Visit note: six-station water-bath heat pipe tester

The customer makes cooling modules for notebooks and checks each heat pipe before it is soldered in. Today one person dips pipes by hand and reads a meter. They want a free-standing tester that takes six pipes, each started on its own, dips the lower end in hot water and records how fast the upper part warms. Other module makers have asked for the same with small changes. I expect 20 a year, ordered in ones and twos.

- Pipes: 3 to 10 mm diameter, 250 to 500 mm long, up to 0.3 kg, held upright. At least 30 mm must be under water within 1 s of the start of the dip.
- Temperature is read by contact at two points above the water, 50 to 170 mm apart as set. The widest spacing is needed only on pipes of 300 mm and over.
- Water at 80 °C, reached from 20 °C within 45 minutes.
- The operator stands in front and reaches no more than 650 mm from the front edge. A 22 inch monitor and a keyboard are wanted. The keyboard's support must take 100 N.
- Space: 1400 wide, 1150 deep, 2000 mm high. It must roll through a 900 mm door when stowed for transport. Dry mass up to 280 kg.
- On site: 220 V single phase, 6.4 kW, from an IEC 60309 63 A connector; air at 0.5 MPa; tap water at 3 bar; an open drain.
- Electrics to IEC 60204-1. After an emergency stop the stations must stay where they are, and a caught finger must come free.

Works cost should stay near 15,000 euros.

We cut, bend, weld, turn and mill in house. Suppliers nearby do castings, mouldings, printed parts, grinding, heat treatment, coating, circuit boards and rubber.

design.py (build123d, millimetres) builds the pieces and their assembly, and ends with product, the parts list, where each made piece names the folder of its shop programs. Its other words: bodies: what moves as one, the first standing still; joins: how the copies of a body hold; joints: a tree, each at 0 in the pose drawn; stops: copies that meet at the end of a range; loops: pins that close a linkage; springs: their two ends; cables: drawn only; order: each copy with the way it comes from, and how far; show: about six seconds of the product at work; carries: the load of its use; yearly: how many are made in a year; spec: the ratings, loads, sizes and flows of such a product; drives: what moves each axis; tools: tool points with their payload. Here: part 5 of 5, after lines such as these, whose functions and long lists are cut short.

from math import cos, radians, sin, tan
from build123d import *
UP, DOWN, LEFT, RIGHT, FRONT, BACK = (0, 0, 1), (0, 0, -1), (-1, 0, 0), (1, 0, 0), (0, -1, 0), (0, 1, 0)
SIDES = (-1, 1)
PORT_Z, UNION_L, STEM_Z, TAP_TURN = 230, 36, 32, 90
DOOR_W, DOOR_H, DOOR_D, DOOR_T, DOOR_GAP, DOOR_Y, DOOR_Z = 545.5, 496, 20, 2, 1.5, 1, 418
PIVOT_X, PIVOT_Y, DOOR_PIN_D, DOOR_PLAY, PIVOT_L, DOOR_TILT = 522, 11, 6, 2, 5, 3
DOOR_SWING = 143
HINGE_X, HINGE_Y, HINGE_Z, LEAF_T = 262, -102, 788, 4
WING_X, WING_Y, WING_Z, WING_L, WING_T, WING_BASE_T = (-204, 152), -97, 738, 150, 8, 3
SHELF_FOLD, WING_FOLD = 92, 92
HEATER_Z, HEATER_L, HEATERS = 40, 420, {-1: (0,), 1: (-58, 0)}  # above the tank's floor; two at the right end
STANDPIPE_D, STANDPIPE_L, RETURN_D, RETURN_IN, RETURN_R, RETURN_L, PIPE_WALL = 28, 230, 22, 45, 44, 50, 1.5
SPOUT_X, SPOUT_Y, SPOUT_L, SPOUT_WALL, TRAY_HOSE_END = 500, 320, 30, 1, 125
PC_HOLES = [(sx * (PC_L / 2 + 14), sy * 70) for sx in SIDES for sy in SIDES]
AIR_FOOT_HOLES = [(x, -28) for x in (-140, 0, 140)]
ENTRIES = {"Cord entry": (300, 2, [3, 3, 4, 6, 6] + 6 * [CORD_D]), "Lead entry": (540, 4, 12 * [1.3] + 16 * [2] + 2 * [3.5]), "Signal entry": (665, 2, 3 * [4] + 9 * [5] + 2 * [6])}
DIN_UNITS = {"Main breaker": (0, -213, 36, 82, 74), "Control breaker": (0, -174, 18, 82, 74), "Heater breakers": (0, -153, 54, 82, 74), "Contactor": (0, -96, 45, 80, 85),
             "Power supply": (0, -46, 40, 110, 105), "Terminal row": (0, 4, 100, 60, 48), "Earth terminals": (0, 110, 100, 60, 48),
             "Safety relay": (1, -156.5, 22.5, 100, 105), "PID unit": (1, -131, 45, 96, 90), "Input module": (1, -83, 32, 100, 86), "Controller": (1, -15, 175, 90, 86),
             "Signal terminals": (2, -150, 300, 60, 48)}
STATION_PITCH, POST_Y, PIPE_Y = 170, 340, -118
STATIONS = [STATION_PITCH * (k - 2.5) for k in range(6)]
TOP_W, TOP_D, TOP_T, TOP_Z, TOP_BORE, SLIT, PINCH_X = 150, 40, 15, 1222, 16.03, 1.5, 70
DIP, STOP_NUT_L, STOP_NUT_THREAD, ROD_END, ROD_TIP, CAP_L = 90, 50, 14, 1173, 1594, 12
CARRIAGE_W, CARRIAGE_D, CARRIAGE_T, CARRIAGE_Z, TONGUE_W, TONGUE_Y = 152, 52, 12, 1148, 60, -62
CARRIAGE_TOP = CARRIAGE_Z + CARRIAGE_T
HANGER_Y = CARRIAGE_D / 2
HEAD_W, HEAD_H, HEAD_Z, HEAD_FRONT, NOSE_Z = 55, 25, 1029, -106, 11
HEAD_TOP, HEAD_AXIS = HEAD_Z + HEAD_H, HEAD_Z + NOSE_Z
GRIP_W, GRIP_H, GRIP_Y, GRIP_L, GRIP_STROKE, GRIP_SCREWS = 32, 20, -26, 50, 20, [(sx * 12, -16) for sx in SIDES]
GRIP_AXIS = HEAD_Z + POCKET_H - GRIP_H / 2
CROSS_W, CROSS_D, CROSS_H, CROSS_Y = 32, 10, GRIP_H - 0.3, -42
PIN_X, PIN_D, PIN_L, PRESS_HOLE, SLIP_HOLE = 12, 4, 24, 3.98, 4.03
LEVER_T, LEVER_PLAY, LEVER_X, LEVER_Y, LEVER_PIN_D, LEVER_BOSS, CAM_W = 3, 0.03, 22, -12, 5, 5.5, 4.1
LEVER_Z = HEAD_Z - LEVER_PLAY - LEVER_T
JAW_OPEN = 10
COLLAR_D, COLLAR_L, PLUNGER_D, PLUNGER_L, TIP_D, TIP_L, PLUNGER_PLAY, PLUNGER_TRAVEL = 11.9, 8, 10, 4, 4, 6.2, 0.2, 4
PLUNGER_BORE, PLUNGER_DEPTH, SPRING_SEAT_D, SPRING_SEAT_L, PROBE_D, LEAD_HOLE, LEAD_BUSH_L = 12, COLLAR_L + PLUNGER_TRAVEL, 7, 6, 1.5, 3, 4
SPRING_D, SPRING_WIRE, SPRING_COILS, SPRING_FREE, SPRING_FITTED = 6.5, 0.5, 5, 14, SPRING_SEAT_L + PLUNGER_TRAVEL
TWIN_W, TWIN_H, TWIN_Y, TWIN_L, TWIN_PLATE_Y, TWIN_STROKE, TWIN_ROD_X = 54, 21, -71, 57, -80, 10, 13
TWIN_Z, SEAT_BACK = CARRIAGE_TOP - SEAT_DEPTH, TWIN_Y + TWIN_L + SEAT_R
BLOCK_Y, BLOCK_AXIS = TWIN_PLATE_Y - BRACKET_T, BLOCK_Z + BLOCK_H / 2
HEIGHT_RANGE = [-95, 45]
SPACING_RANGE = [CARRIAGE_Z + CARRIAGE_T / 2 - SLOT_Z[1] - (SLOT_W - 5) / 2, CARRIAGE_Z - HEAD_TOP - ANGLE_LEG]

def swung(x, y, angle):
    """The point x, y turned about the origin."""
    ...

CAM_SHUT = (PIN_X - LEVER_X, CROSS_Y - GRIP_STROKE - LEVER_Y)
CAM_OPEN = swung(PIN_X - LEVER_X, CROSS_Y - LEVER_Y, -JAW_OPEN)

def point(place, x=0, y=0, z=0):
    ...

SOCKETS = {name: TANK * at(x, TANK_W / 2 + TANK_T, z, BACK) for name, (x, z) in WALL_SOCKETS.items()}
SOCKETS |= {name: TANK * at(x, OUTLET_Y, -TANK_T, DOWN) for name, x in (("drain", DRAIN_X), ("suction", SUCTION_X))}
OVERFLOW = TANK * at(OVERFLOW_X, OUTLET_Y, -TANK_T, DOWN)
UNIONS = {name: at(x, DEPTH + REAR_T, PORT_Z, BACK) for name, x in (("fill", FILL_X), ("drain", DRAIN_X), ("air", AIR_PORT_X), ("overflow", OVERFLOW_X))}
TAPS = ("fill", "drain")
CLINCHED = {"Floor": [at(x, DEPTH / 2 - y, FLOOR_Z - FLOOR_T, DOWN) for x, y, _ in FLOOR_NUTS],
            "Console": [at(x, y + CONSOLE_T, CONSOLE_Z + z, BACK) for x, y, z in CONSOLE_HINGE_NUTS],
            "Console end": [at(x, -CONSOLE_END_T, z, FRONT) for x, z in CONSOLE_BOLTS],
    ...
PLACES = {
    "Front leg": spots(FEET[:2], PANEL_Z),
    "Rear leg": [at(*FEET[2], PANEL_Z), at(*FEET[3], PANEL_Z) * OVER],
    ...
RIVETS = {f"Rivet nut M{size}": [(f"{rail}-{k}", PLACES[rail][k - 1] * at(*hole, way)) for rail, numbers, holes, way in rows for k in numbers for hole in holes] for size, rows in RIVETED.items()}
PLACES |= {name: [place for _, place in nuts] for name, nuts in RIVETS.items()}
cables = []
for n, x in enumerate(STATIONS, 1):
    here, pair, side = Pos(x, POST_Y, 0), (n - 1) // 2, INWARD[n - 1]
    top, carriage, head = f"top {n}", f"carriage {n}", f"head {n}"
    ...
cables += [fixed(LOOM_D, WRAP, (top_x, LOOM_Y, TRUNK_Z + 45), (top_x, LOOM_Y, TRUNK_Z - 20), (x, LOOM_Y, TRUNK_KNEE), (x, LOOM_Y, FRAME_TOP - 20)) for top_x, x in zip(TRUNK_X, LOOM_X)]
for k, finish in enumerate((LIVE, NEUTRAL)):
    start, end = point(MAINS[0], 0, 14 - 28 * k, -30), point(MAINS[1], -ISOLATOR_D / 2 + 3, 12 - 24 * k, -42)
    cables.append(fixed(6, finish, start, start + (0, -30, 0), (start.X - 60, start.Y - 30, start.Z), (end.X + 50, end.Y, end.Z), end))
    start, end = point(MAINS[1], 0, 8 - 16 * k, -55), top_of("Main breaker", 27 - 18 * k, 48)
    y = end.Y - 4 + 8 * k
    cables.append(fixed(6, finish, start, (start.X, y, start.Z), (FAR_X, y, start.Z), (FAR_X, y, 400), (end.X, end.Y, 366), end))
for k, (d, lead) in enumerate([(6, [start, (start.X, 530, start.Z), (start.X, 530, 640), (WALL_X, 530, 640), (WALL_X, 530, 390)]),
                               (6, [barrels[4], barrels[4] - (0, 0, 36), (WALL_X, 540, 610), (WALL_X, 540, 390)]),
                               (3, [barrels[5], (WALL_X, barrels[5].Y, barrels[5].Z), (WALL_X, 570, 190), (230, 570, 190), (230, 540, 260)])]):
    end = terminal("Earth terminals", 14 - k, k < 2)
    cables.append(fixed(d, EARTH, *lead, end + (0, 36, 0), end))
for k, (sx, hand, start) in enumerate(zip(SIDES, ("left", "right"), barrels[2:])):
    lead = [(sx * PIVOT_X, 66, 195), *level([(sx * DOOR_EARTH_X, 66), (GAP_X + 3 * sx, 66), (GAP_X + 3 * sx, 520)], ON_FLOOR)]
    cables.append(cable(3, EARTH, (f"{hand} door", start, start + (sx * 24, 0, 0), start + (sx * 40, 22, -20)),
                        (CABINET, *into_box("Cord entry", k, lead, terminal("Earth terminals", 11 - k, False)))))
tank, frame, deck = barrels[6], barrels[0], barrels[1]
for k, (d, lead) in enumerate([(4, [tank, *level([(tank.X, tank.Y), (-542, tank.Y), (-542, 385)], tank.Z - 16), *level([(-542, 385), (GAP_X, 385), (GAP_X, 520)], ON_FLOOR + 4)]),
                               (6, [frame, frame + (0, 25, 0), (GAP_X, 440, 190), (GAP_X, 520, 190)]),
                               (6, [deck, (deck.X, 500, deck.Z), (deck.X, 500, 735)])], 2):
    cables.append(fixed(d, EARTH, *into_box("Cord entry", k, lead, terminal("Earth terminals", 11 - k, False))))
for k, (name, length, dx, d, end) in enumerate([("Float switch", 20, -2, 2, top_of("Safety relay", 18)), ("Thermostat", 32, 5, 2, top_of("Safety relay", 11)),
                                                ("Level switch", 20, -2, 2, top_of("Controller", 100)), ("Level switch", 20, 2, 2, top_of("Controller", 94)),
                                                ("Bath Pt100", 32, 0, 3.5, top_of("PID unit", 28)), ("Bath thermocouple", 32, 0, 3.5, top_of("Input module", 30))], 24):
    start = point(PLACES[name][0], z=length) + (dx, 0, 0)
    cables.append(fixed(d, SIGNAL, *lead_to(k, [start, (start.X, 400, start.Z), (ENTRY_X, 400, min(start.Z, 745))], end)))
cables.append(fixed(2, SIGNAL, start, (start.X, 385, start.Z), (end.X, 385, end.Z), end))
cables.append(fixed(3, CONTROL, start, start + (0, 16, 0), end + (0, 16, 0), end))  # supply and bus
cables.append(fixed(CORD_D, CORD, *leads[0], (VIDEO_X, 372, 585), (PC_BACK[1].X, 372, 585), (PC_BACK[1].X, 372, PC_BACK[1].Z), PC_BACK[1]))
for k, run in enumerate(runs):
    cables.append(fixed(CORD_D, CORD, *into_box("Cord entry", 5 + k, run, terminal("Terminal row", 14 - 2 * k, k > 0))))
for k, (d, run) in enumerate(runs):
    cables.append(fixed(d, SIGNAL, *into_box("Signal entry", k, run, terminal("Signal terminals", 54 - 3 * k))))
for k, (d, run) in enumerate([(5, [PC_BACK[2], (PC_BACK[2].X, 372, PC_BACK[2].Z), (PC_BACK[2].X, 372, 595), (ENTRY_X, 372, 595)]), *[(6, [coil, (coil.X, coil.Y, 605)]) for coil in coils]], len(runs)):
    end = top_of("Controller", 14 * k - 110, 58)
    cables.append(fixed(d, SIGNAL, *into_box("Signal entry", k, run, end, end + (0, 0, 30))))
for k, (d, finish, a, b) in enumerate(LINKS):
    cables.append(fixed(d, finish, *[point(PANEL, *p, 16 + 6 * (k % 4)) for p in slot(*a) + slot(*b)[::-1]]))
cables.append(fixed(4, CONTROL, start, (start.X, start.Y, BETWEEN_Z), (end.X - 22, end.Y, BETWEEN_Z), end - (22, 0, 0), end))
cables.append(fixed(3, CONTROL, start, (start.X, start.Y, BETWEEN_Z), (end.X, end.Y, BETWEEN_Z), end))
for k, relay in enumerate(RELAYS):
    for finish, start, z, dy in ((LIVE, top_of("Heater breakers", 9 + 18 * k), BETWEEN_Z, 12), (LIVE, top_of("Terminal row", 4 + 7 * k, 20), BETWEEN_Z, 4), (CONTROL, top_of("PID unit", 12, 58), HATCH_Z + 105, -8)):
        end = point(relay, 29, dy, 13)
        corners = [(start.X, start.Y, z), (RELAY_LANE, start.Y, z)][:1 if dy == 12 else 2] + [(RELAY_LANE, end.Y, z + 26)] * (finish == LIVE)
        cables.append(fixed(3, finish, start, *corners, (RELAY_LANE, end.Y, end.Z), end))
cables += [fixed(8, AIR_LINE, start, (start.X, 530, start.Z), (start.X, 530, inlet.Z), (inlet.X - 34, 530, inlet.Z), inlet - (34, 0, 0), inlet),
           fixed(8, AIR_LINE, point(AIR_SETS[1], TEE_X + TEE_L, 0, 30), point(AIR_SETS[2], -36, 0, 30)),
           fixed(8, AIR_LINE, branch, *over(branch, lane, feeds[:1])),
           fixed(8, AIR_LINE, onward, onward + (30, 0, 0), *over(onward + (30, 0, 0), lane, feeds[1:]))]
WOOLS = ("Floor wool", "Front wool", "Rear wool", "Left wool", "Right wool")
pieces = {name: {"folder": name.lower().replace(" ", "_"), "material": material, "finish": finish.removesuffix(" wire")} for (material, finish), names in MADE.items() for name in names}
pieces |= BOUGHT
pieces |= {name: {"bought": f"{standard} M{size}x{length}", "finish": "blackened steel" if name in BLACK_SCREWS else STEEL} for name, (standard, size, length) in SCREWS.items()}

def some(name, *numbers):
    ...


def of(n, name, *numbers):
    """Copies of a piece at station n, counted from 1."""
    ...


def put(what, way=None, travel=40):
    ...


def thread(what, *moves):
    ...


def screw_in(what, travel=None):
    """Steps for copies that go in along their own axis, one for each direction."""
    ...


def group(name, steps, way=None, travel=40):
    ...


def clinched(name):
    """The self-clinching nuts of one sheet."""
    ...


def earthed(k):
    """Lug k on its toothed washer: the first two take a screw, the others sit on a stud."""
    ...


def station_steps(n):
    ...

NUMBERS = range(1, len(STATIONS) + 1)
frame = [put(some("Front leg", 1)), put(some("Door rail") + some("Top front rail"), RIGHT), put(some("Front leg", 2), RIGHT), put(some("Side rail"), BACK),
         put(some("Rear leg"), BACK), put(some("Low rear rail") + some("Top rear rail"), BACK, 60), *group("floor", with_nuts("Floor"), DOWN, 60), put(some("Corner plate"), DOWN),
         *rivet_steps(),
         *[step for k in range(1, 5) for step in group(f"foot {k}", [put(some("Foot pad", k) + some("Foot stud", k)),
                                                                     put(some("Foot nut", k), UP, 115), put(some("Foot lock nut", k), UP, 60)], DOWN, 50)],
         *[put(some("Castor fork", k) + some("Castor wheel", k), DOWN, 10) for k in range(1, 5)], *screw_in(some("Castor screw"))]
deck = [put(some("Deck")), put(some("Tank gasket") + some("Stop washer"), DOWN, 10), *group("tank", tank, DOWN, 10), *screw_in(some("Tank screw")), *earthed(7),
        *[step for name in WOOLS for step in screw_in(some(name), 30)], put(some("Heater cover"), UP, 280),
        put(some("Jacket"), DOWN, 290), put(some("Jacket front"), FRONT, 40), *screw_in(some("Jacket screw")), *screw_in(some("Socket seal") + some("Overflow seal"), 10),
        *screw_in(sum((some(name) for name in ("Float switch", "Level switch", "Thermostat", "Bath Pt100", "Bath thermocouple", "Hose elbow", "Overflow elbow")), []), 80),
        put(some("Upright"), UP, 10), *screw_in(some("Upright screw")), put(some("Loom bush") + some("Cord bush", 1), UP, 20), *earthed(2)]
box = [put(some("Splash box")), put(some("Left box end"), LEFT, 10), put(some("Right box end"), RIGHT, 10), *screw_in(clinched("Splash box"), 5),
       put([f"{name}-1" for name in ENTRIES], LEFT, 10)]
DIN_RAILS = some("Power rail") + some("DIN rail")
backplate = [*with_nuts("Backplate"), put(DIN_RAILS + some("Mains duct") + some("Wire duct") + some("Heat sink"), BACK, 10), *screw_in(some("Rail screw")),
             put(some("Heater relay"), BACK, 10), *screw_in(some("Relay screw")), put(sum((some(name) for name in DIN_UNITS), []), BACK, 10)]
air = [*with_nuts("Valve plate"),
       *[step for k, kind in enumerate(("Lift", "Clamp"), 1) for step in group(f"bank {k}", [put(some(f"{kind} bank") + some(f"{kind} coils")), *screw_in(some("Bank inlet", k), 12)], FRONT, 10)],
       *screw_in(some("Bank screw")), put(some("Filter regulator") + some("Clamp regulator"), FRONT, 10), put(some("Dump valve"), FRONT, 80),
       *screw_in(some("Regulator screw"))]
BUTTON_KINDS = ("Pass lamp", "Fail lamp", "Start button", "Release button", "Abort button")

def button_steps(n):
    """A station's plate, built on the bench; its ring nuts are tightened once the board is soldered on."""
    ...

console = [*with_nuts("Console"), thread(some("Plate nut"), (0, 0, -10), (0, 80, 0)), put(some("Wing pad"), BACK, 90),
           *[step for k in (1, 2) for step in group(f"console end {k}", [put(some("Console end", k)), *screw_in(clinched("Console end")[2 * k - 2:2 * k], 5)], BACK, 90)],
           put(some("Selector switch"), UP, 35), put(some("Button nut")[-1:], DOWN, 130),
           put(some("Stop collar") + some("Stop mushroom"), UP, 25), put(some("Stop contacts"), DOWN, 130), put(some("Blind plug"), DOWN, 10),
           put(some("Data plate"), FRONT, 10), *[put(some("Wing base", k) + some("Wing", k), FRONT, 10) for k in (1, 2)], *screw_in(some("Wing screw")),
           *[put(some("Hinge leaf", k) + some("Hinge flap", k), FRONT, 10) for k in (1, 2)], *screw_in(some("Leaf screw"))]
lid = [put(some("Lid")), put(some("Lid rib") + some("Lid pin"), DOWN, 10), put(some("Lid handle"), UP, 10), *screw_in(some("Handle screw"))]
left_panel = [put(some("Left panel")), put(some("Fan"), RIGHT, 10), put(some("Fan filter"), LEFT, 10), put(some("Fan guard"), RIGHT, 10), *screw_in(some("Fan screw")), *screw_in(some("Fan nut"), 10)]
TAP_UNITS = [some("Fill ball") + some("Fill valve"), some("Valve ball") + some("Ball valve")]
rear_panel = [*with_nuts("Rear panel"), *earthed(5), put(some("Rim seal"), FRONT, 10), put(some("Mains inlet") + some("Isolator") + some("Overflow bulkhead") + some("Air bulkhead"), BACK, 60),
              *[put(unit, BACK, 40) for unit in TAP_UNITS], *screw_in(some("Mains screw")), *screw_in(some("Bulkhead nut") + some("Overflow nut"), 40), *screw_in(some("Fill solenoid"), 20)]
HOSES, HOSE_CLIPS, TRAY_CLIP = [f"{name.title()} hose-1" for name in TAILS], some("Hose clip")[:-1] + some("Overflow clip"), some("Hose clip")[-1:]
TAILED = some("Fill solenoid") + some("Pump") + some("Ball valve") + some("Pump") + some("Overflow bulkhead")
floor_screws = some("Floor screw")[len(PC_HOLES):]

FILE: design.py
order = [
    *group("frame", frame),
    put(some("Pump mount"), UP, 10), put(some("Pump"), UP, 10), *screw_in(some("Pump screw")), *earthed(1),
    *group("air", air, UP, 10), *group("box", box, BACK, 150),
    thread(floor_screws[:len(AIR_FOOT_HOLES)], (0, 0, 30), (0, -120, 0), (0, 0, 700)), thread(floor_screws[len(AIR_FOOT_HOLES):], (0, 0, 30), (0, 160, 0)),
    *screw_in(some("Spacer"), 10),
    *group("backplate", backplate, BACK, 140), *screw_in(some("Backplate screw")),
    put(some("Computer"), UP, 10), *screw_in(some("Floor screw")[:len(PC_HOLES)]),
    {"group": "drip tray", "steps": [put(some("Drip tray")), put(some("Tray dam"), UP, 30), put(some("Tray spout"), DOWN, 10)]}, thread(["@drip tray"], (0, 0, SPOUT_L + 2), (1200, 0, 0)),
    {"put": some("Tray hose"), "in_place": "threaded"}, {"put": TRAY_CLIP, "along": "Tray hose-1"},
    *[thread(some("Tray screw", 2 * k - 1, 2 * k), (0, 0, 30), (sx * 80, 0, 0)) for k, sx in zip((1, 2), SIDES)],
    *group("console", console, FRONT, 20),
    *[thread(some(name, 2 * k - 1, 2 * k), (0, 64, 0), (0, 0, -45), (sx * 120, 0, 0)) for name in ("Console washer", "Console screw") for k, sx in zip((1, 2), SIDES)],
    *[step for n in NUMBERS for step in button_steps(n)], *screw_in(some("Plate screw")),
    *group("deck", deck, UP, 330), *screw_in(some("Deck screw")), *screw_in(some("Heater seal"), 10), *screw_in(some("Heater"), HEATER_L + 80),
    put(some("Lid seal"), UP, 10), *group("lid", lid, UP, 30),
    *[step for n in NUMBERS for step in station_steps(n)],
    put(some("Monitor shelf"), UP, 10), *screw_in(some("Stand screw")), put(some("Monitor") + some("Cord bush", 2), UP, 10),
    put(some("Keyboard shelf"), UP, 10), *screw_in(some("Shelf screw")),
    put(some("Door bush"), UP, 15), *screw_in(some("Door pivot"), 15), *screw_in(some("Door catch"), 10), *screw_in(some("Catch screw")),
    # A door is lifted on to its upper pivot and swung in; the lower pin drops in by hand
    *[step for k in (1, 2) for step in ({"group": f"door {k}", "steps": [put(some("Door", k)), *earthed(k + 2), put(some("Door pull", k), FRONT, 20)]},
                                        {**thread([f"@door {k}"], (0, 0, -4), (0, -40, 0)), "turn": {"at": [0, PIVOT_Y + 5, DOOR_Z + DOOR_H / 2 - 1], "axis": list(LEFT), "angle": DOOR_TILT}})],
    *[thread(some("Door pin", k), (0, 0, 50), (0, 55, 0), (sx * 120, 0, 0)) for k, sx in zip((1, 2), SIDES)],
    *group("rear panel", rear_panel, BACK, 120),
    # Each hose is laid by hand with its clips on it, and pushed on both tails
    *[step for k, hose in enumerate(HOSES) for step in ({"put": [hose], "in_place": "threaded"}, {"put": HOSE_CLIPS[2 * k:2 * k + 2], "along": hose})],
    *group("left panel", left_panel, LEFT, 50), put(some("Right panel"), RIGHT, 10), *screw_in(some("Panel screw")),
    *group("hatch", [put(some("Rear hatch")), *earthed(6)], BACK, 20), *screw_in(some("Hatch screw")),
]


# ---------------------------------------------------------------- joins
def joined(how, first, second):
    return [[a, b, how] for a in first for b in second]


def paired(how, first, second):
    return [[a, b, how] for a, b in zip(first, second)]


joins = [
    # MIG, then powder coat
    *joined("weld", some("Door rail") + some("Top front rail"), some("Front leg")), *joined("weld", some("Low rear rail") + some("Top rear rail"), some("Rear leg")),
    *[join for k in (1, 2) for join in joined("weld", some("Side rail", 3 * k - 2, 3 * k - 1, 3 * k), some("Front leg", k) + some("Rear leg", k))],
    *paired("weld", some("Corner plate"), some("Front leg") + some("Rear leg")), *paired("weld", some("Corner plate"), some("Side rail", 1, 4, 1, 4)),
    *paired("weld", some("Corner plate"), some("Door rail", 1, 1) + some("Low rear rail", 1, 1)),
    *joined("weld", some("Floor"), some("Door rail", 1) + some("Low rear rail") + some("Side rail", 1, 4)),
    *joined("weld", some("Console"), some("Console end") + some("Wing pad")),
    *joined("weld", some("Splash box"), some("Left box end") + some("Right box end")),
    # TIG
    *joined("weld", some("Tank shell"), some("Left tank end") + some("Right tank end") + some("Tank flange") + some("Socket") + some("Overflow socket")),
    *joined("weld", some("Tank flange") + some("Tank front"), some("Left tank end") + some("Right tank end")), *joined("weld", some("Tank front"), some("Tank shell") + some("Tank flange")),
    *paired("weld", some("Heater boss"), some("Left tank end") + 2 * some("Right tank end")),
    ["Standpipe-1", "Overflow socket-1", "weld"], ["Return tube-1", f"Socket-{list(SOCKETS).index('return') + 1}", "weld"],
    *joined("weld", some("Drip tray"), some("Tray dam") + some("Tray spout")), *joined("weld", some("Lid"), some("Lid rib") + some("Lid pin")),
    # The lid only lies on its rubber strip, which seals nothing: the bath is open to the air
    ["Lid-1", "Lid seal-1", "rests"], ["Heater cover-1", "Tank shell-1", "rests"], ["Monitor-1", "Monitor shelf-1", "rests"], ["Lid seal-1", "Deck-1", "glue"], ["Data plate-1", "Console-1", "glue"],
    *paired("snap", some("Door pull"), some("Door")), *joined("press", some("Loom bush") + some("Cord bush", 1), some("Deck")), ["Cord bush-2", "Monitor shelf-1", "press"],
    *[[nut, sheet, "press"] for name in CLINCHED for k, nut in enumerate(clinched(name)) for sheet in some(name, 1 + k * len(PLACES[name]) // len(CLINCHED[name]))],
    *[[nut, rail, "crimp"] for name, nuts in RIVETS.items() for nut, (rail, _) in zip(some(name), nuts)],
    *paired("weld", some("Earth stud"), some("Door") + some("Rear panel") + some("Rear hatch") + some("Left tank end")),
    *[join for n in NUMBERS for join in paired("glue", of(n, "Lead bush"), of(n, "Clamp body") + of(n, "Sensor bracket"))],
    *paired("press", HOSES, some("Hose elbow") + some("Overflow elbow")), *paired("press", HOSES, TAILED), *[[clip, HOSES[k // 2], "clamp"] for k, clip in enumerate(HOSE_CLIPS)],
    ["Tray hose-1", "Tray spout-1", "press"], [*TRAY_CLIP, "Tray hose-1", "clamp"], ["Rim seal-1", "Rear panel-1", "glue"],
    *joined("snap", [f"{name}-1" for name in ENTRIES], some("Left box end")), *joined("snap", some("Blind plug"), some("Console")), *joined("press", some("Plate nut"), some("Console")),
    *joined("press", some("Door bush"), some("Door rail", 1)), *paired("rests", some("Door pin"), some("Door")),
    *[join for name, (rail, *_) in DIN_UNITS.items() for join in joined("snap", some(name), DIN_RAILS[rail:rail + 1])],
    *[join for name in BUTTON_KINDS for join in paired("solder", some(name), some("Button board"))],
    # Thermocouples are set in epoxy; the cam pins are pressed in until they are flush with the crosshead's top
    *[join for n in NUMBERS for join in paired("glue", of(n, "Thermocouple"), of(n, "Coned plunger") + of(n, "Plunger"))], *paired("press", some("Rod cap"), some("Piston rod")),
    *[join for n in NUMBERS for join in joined("press", of(n, "Cam pin"), of(n, "Crosshead")) + joined("press", of(n, "Head dowel"), of(n, "Clamp body"))],
    *[join for n in NUMBERS for join in joined("clamp", of(n, "Switch band") + of(n, "Lead clip"), of(n, "Lift cylinder"))],
    *paired("clamp", some("Switch band"), some("Reed switch")),
    *paired("glue", [f"{name}-1" for name in WOOLS], some("Tank shell") + some("Tank front") + some("Tank shell") + some("Left tank end") + some("Right tank end")),
]

# ---------------------------------------------------------------- bodies and axes
ON_TOP = ("Top plate", "Pinch screw", "Lift cylinder", "Nose nut", "Nut cover", "Throttle", "Reed switch", "Switch band", "Lead clip")
ON_CARRIAGE = ("Carriage", "Piston rod", "Stop nut", "Lock nut", "Rod cap", "Floating joint", "Linear bush", "Bush screw", "Hanger washer", "Hanger screw", "Sensor cylinder", "Slide screw")
ON_HEAD = ("Hanger", "Head angle", "Angle screw", "Head screw", "Clamp body", "Face plate", "Face screw", "Clamp cylinder", "Cylinder screw", "Lever pivot", "Keeper", "Keeper screw",
           "Head dowel", "Head buffer")
ON_CROSSHEAD = ("Clamp rod", "Crosshead", "Crosshead screw", "Cam pin")
ON_SENSOR = ("Sensor slide", "Sensor bracket", "Bracket screw", "Sensor block", "Block screw")
HANDS = {1: "left", 2: "right"}


def joint(name, kind, parent, child, origin, axis, span, **more):
    return {"name": name, "type": kind, "on": parent, "moves": child, "at": list(origin), "axis": list(axis), "range": list(span), **more}


# Castors, feet, buttons, isolator and the knobs of regulators and throttles move within their bought units, and have no joint here
bodies = {"cabinet": [], "shelf": some("Keyboard shelf") + some("Hinge flap") + some("Shelf screw")}
joints = [joint("shelf", "hinge", "cabinet", "shelf", (0, HINGE_Y, HINGE_Z), RIGHT, (0, SHELF_FOLD), holds_by=["Keyboard shelf-1", "Wing-1"], after={f"{hand} wing": 90 for hand in HANDS.values()})]
stops, loops, springs, drives, tools = [{"joint": "shelf", "at": 0, "between": ["Keyboard shelf-1", "Wing-1"]}], [], [], [], []
for (k, hand), sx in zip(HANDS.items(), SIDES):
    bodies[f"{hand} door"] = [f"{name}-{k}" for name in ("Door", "Door pull", "Door pin", "Earth stud", "Earth nut")] + some("Toothed washer", k + 2) + some("Earth lug", k + 2)
    bodies[f"{hand} wing"] = some("Wing", k)
    joints += [joint(f"{hand} door", "hinge", "cabinet", f"{hand} door", (sx * PIVOT_X, PIVOT_Y, DOOR_Z), (0, 0, sx), (0, DOOR_SWING), holds_by=some("Door", k) + some("Door catch", k)),
               joint(f"{hand} wing", "hinge", "cabinet", f"{hand} wing", (WING_X[k - 1], WING_Y, WING_Z), (0, 0, -sx), (0, WING_FOLD), holds_by=some("Wing", k) + some("Wing base", k))]
    stops += [{"joint": f"{hand} door", "at": 0, "between": [f"Door-{k}", f"Door catch-{k}"]}, {"joint": f"{hand} door", "at": DOOR_SWING, "between": [f"Door-{k}", f"Front leg-{k}"]},
              {"joint": f"{hand} wing", "at": 0, "between": [f"Wing-{k}", f"Wing base-{k}"]}]
for name, unit in zip(TAPS, TAP_UNITS):
    bodies[f"{name} handle"] = unit[:1]
    joints.append(joint(f"{name} valve", "hinge", "cabinet", f"{name} handle", point(UNIONS[name], z=STEM_Z), UP, (0, TAP_TURN), holds_by=unit))

for n, x in zip(NUMBERS, STATIONS):
    top, carriage, head, crosshead, sensor = (f"{body} {n}" for body in ("top", "carriage", "head", "crosshead", "sensor block"))
    for body, names in ((top, ON_TOP), (carriage, ON_CARRIAGE), (head, ON_HEAD), (crosshead, ON_CROSSHEAD), (sensor, ON_SENSOR)):
        bodies[body] = [copy for name in names for copy in of(n, name)]
    joints += [joint(f"height {n}", "slide", "cabinet", top, (x, POST_Y, TOP_Z), UP, HEIGHT_RANGE, holds_by=of(n, "Top plate") + of(n, "Post", 1), comes_out=True),
               # The stop nut sets the dip from 55 to 90, or to 100 without the rod cap; it is fixed here where it stands
               joint(f"dip {n}", "slide", top, carriage, (x, POST_Y, CARRIAGE_TOP), DOWN, (0, DIP)),
               joint(f"spacing {n}", "slide", carriage, head, (x, POST_Y + HANGER_Y, CARRIAGE_Z), UP, SPACING_RANGE, holds_by=of(n, "Hanger") + of(n, "Carriage")),
               joint(f"clamp {n}", "slide", head, crosshead, (x, POST_Y + CROSS_Y, GRIP_AXIS), FRONT, (0, GRIP_STROKE)),
               joint(f"sensor {n}", "slide", carriage, sensor, (x, POST_Y + TWIN_Y, TWIN_Z + TWIN_H / 2), FRONT, (0, TWIN_STROKE))]
    stops += [{"joint": f"dip {n}", "at": DIP, "between": of(n, "Stop nut") + of(n, "Lift cylinder")},
              {"joint": f"spacing {n}", "at": SPACING_RANGE[0], "between": of(n, "Hanger") + of(n, "Hanger screw", 1)},
              {"joint": f"spacing {n}", "at": SPACING_RANGE[1], "between": of(n, "Head angle") + of(n, "Carriage")}]
    for (k, hand), sx in zip(HANDS.items(), SIDES):
        jaw = f"{hand} jaw {n}"
        bodies[jaw] = of(n, "Lever", k) + of(n, "Jaw", k) + of(n, "Jaw screw", 2 * k - 1, 2 * k)
        joints.append(joint(jaw, "hinge", head, jaw, (x + sx * LEVER_X, POST_Y + LEVER_Y, LEVER_Z + LEVER_T / 2), (0, 0, -sx), (0, JAW_OPEN)))
        slant = swung(CAM_SHUT[0] - CAM_OPEN[0], CAM_SHUT[1] - CAM_OPEN[1], JAW_OPEN)
        loops.append({"between": [jaw, crosshead], "type": "slot", "at": [x + sx * PIN_X, POST_Y + CROSS_Y, LEVER_Z + LEVER_T / 2], "axis": UP, "along": [sx * slant[0], slant[1], 0]})
    for k, (name, parent, y, z) in enumerate([(f"head plunger {n}", head, HEAD_FRONT, HEAD_AXIS), (f"upper plunger {n}", sensor, BLOCK_Y - PLUNGER_DEPTH, BLOCK_AXIS)], 1):
        bodies[name] = of(n, ("Coned plunger", "Plunger")[k - 1]) + of(n, "Thermocouple", k)
        bodies[(head, carriage)[k - 1]] += of(n, "Couple socket", k) + of(n, "Couple plug", k) + of(n, "Socket screw", k)
        bodies[parent] += of(n, "Plunger spring", k) + of(n, "Lead bush", k)
        joints.append(joint(name, "slide", parent, name, (x, POST_Y + y, z), BACK, (0, PLUNGER_TRAVEL)))
        springs.append({"copy": of(n, "Plunger spring", k)[0], "from": [parent, [x, POST_Y + y + PLUNGER_DEPTH, z]], "to": [name, [x, POST_Y + y + PLUNGER_DEPTH - SPRING_FITTED, z]]})
    # Piston area at 0.5 MPa; clamp and sensor cylinder share a valve, and move together
    drives += [{"joint": f"dip {n}", "by": of(n, "Lift cylinder") + of(n, "Piston rod"), "rated": 130, "peak": 130, "speed": 120},
               {"joint": f"clamp {n}", "by": of(n, "Clamp cylinder") + of(n, "Clamp rod"), "rated": 100, "peak": 100, "speed": 60},
               {"joint": f"sensor {n}", "by": of(n, "Sensor cylinder") + of(n, "Sensor slide"), "rated": 200, "peak": 200, "speed": 40}]
    tools.append({"on": of(n, "Face plate")[0], "at": [x, POST_Y + PIPE_Y, HEAD_AXIS], "payload_kg": 0.3})


def move(seconds, stations, **axes):
    return {"move": {f"{axis} {n}": value for axis, value in axes.items() for n in stations}, "seconds": seconds}


ODD, EVEN = NUMBERS[::2], NUMBERS[1::2]
show = [move(1, NUMBERS, clamp=GRIP_STROKE, sensor=TWIN_STROKE), move(1, ODD, dip=DIP), move(1, EVEN, dip=DIP),
        move(1, ODD, dip=0), move(1, EVEN, dip=0), move(0.8, NUMBERS, sensor=0, clamp=0)]

product = {
    "name": "Six-station water-bath heat pipe tester",
    "yearly": 20,
    "pieces": pieces, "bodies": bodies, "joins": joins, "joints": joints, "stops": stops, "loops": loops, "springs": springs,
    "drives": drives, "tools": tools, "cables": cables, "order": order, "show": show,
    "carries": [{"on": ["Keyboard shelf-1"], "newtons": 100}],
    "spec": {"grams": 235000,
             "volts": 220, "watts": 6400, "hot": {heater: 110 for heater in some("Heater")},
             "flows": [{"of": "water", "bar": 3, "in": list(point(UNIONS["fill"], z=70)), "out": list(point(SOCKETS["fill"])), "bore": 8, "open": {"fill valve": TAP_TURN}, "shut": {"fill valve": 0}},
                       {"of": "water", "bar": 0, "in": list(point(SOCKETS["drain"])), "out": list(point(UNIONS["drain"], z=70)), "bore": 8, "open": {"drain valve": TAP_TURN}, "shut": {"drain valve": 0}},
                       {"of": "water", "bar": 0, "in": list(point(OVERFLOW, z=-STANDPIPE_L)), "out": list(point(UNIONS["overflow"], z=26)), "bore": 14}]},
}
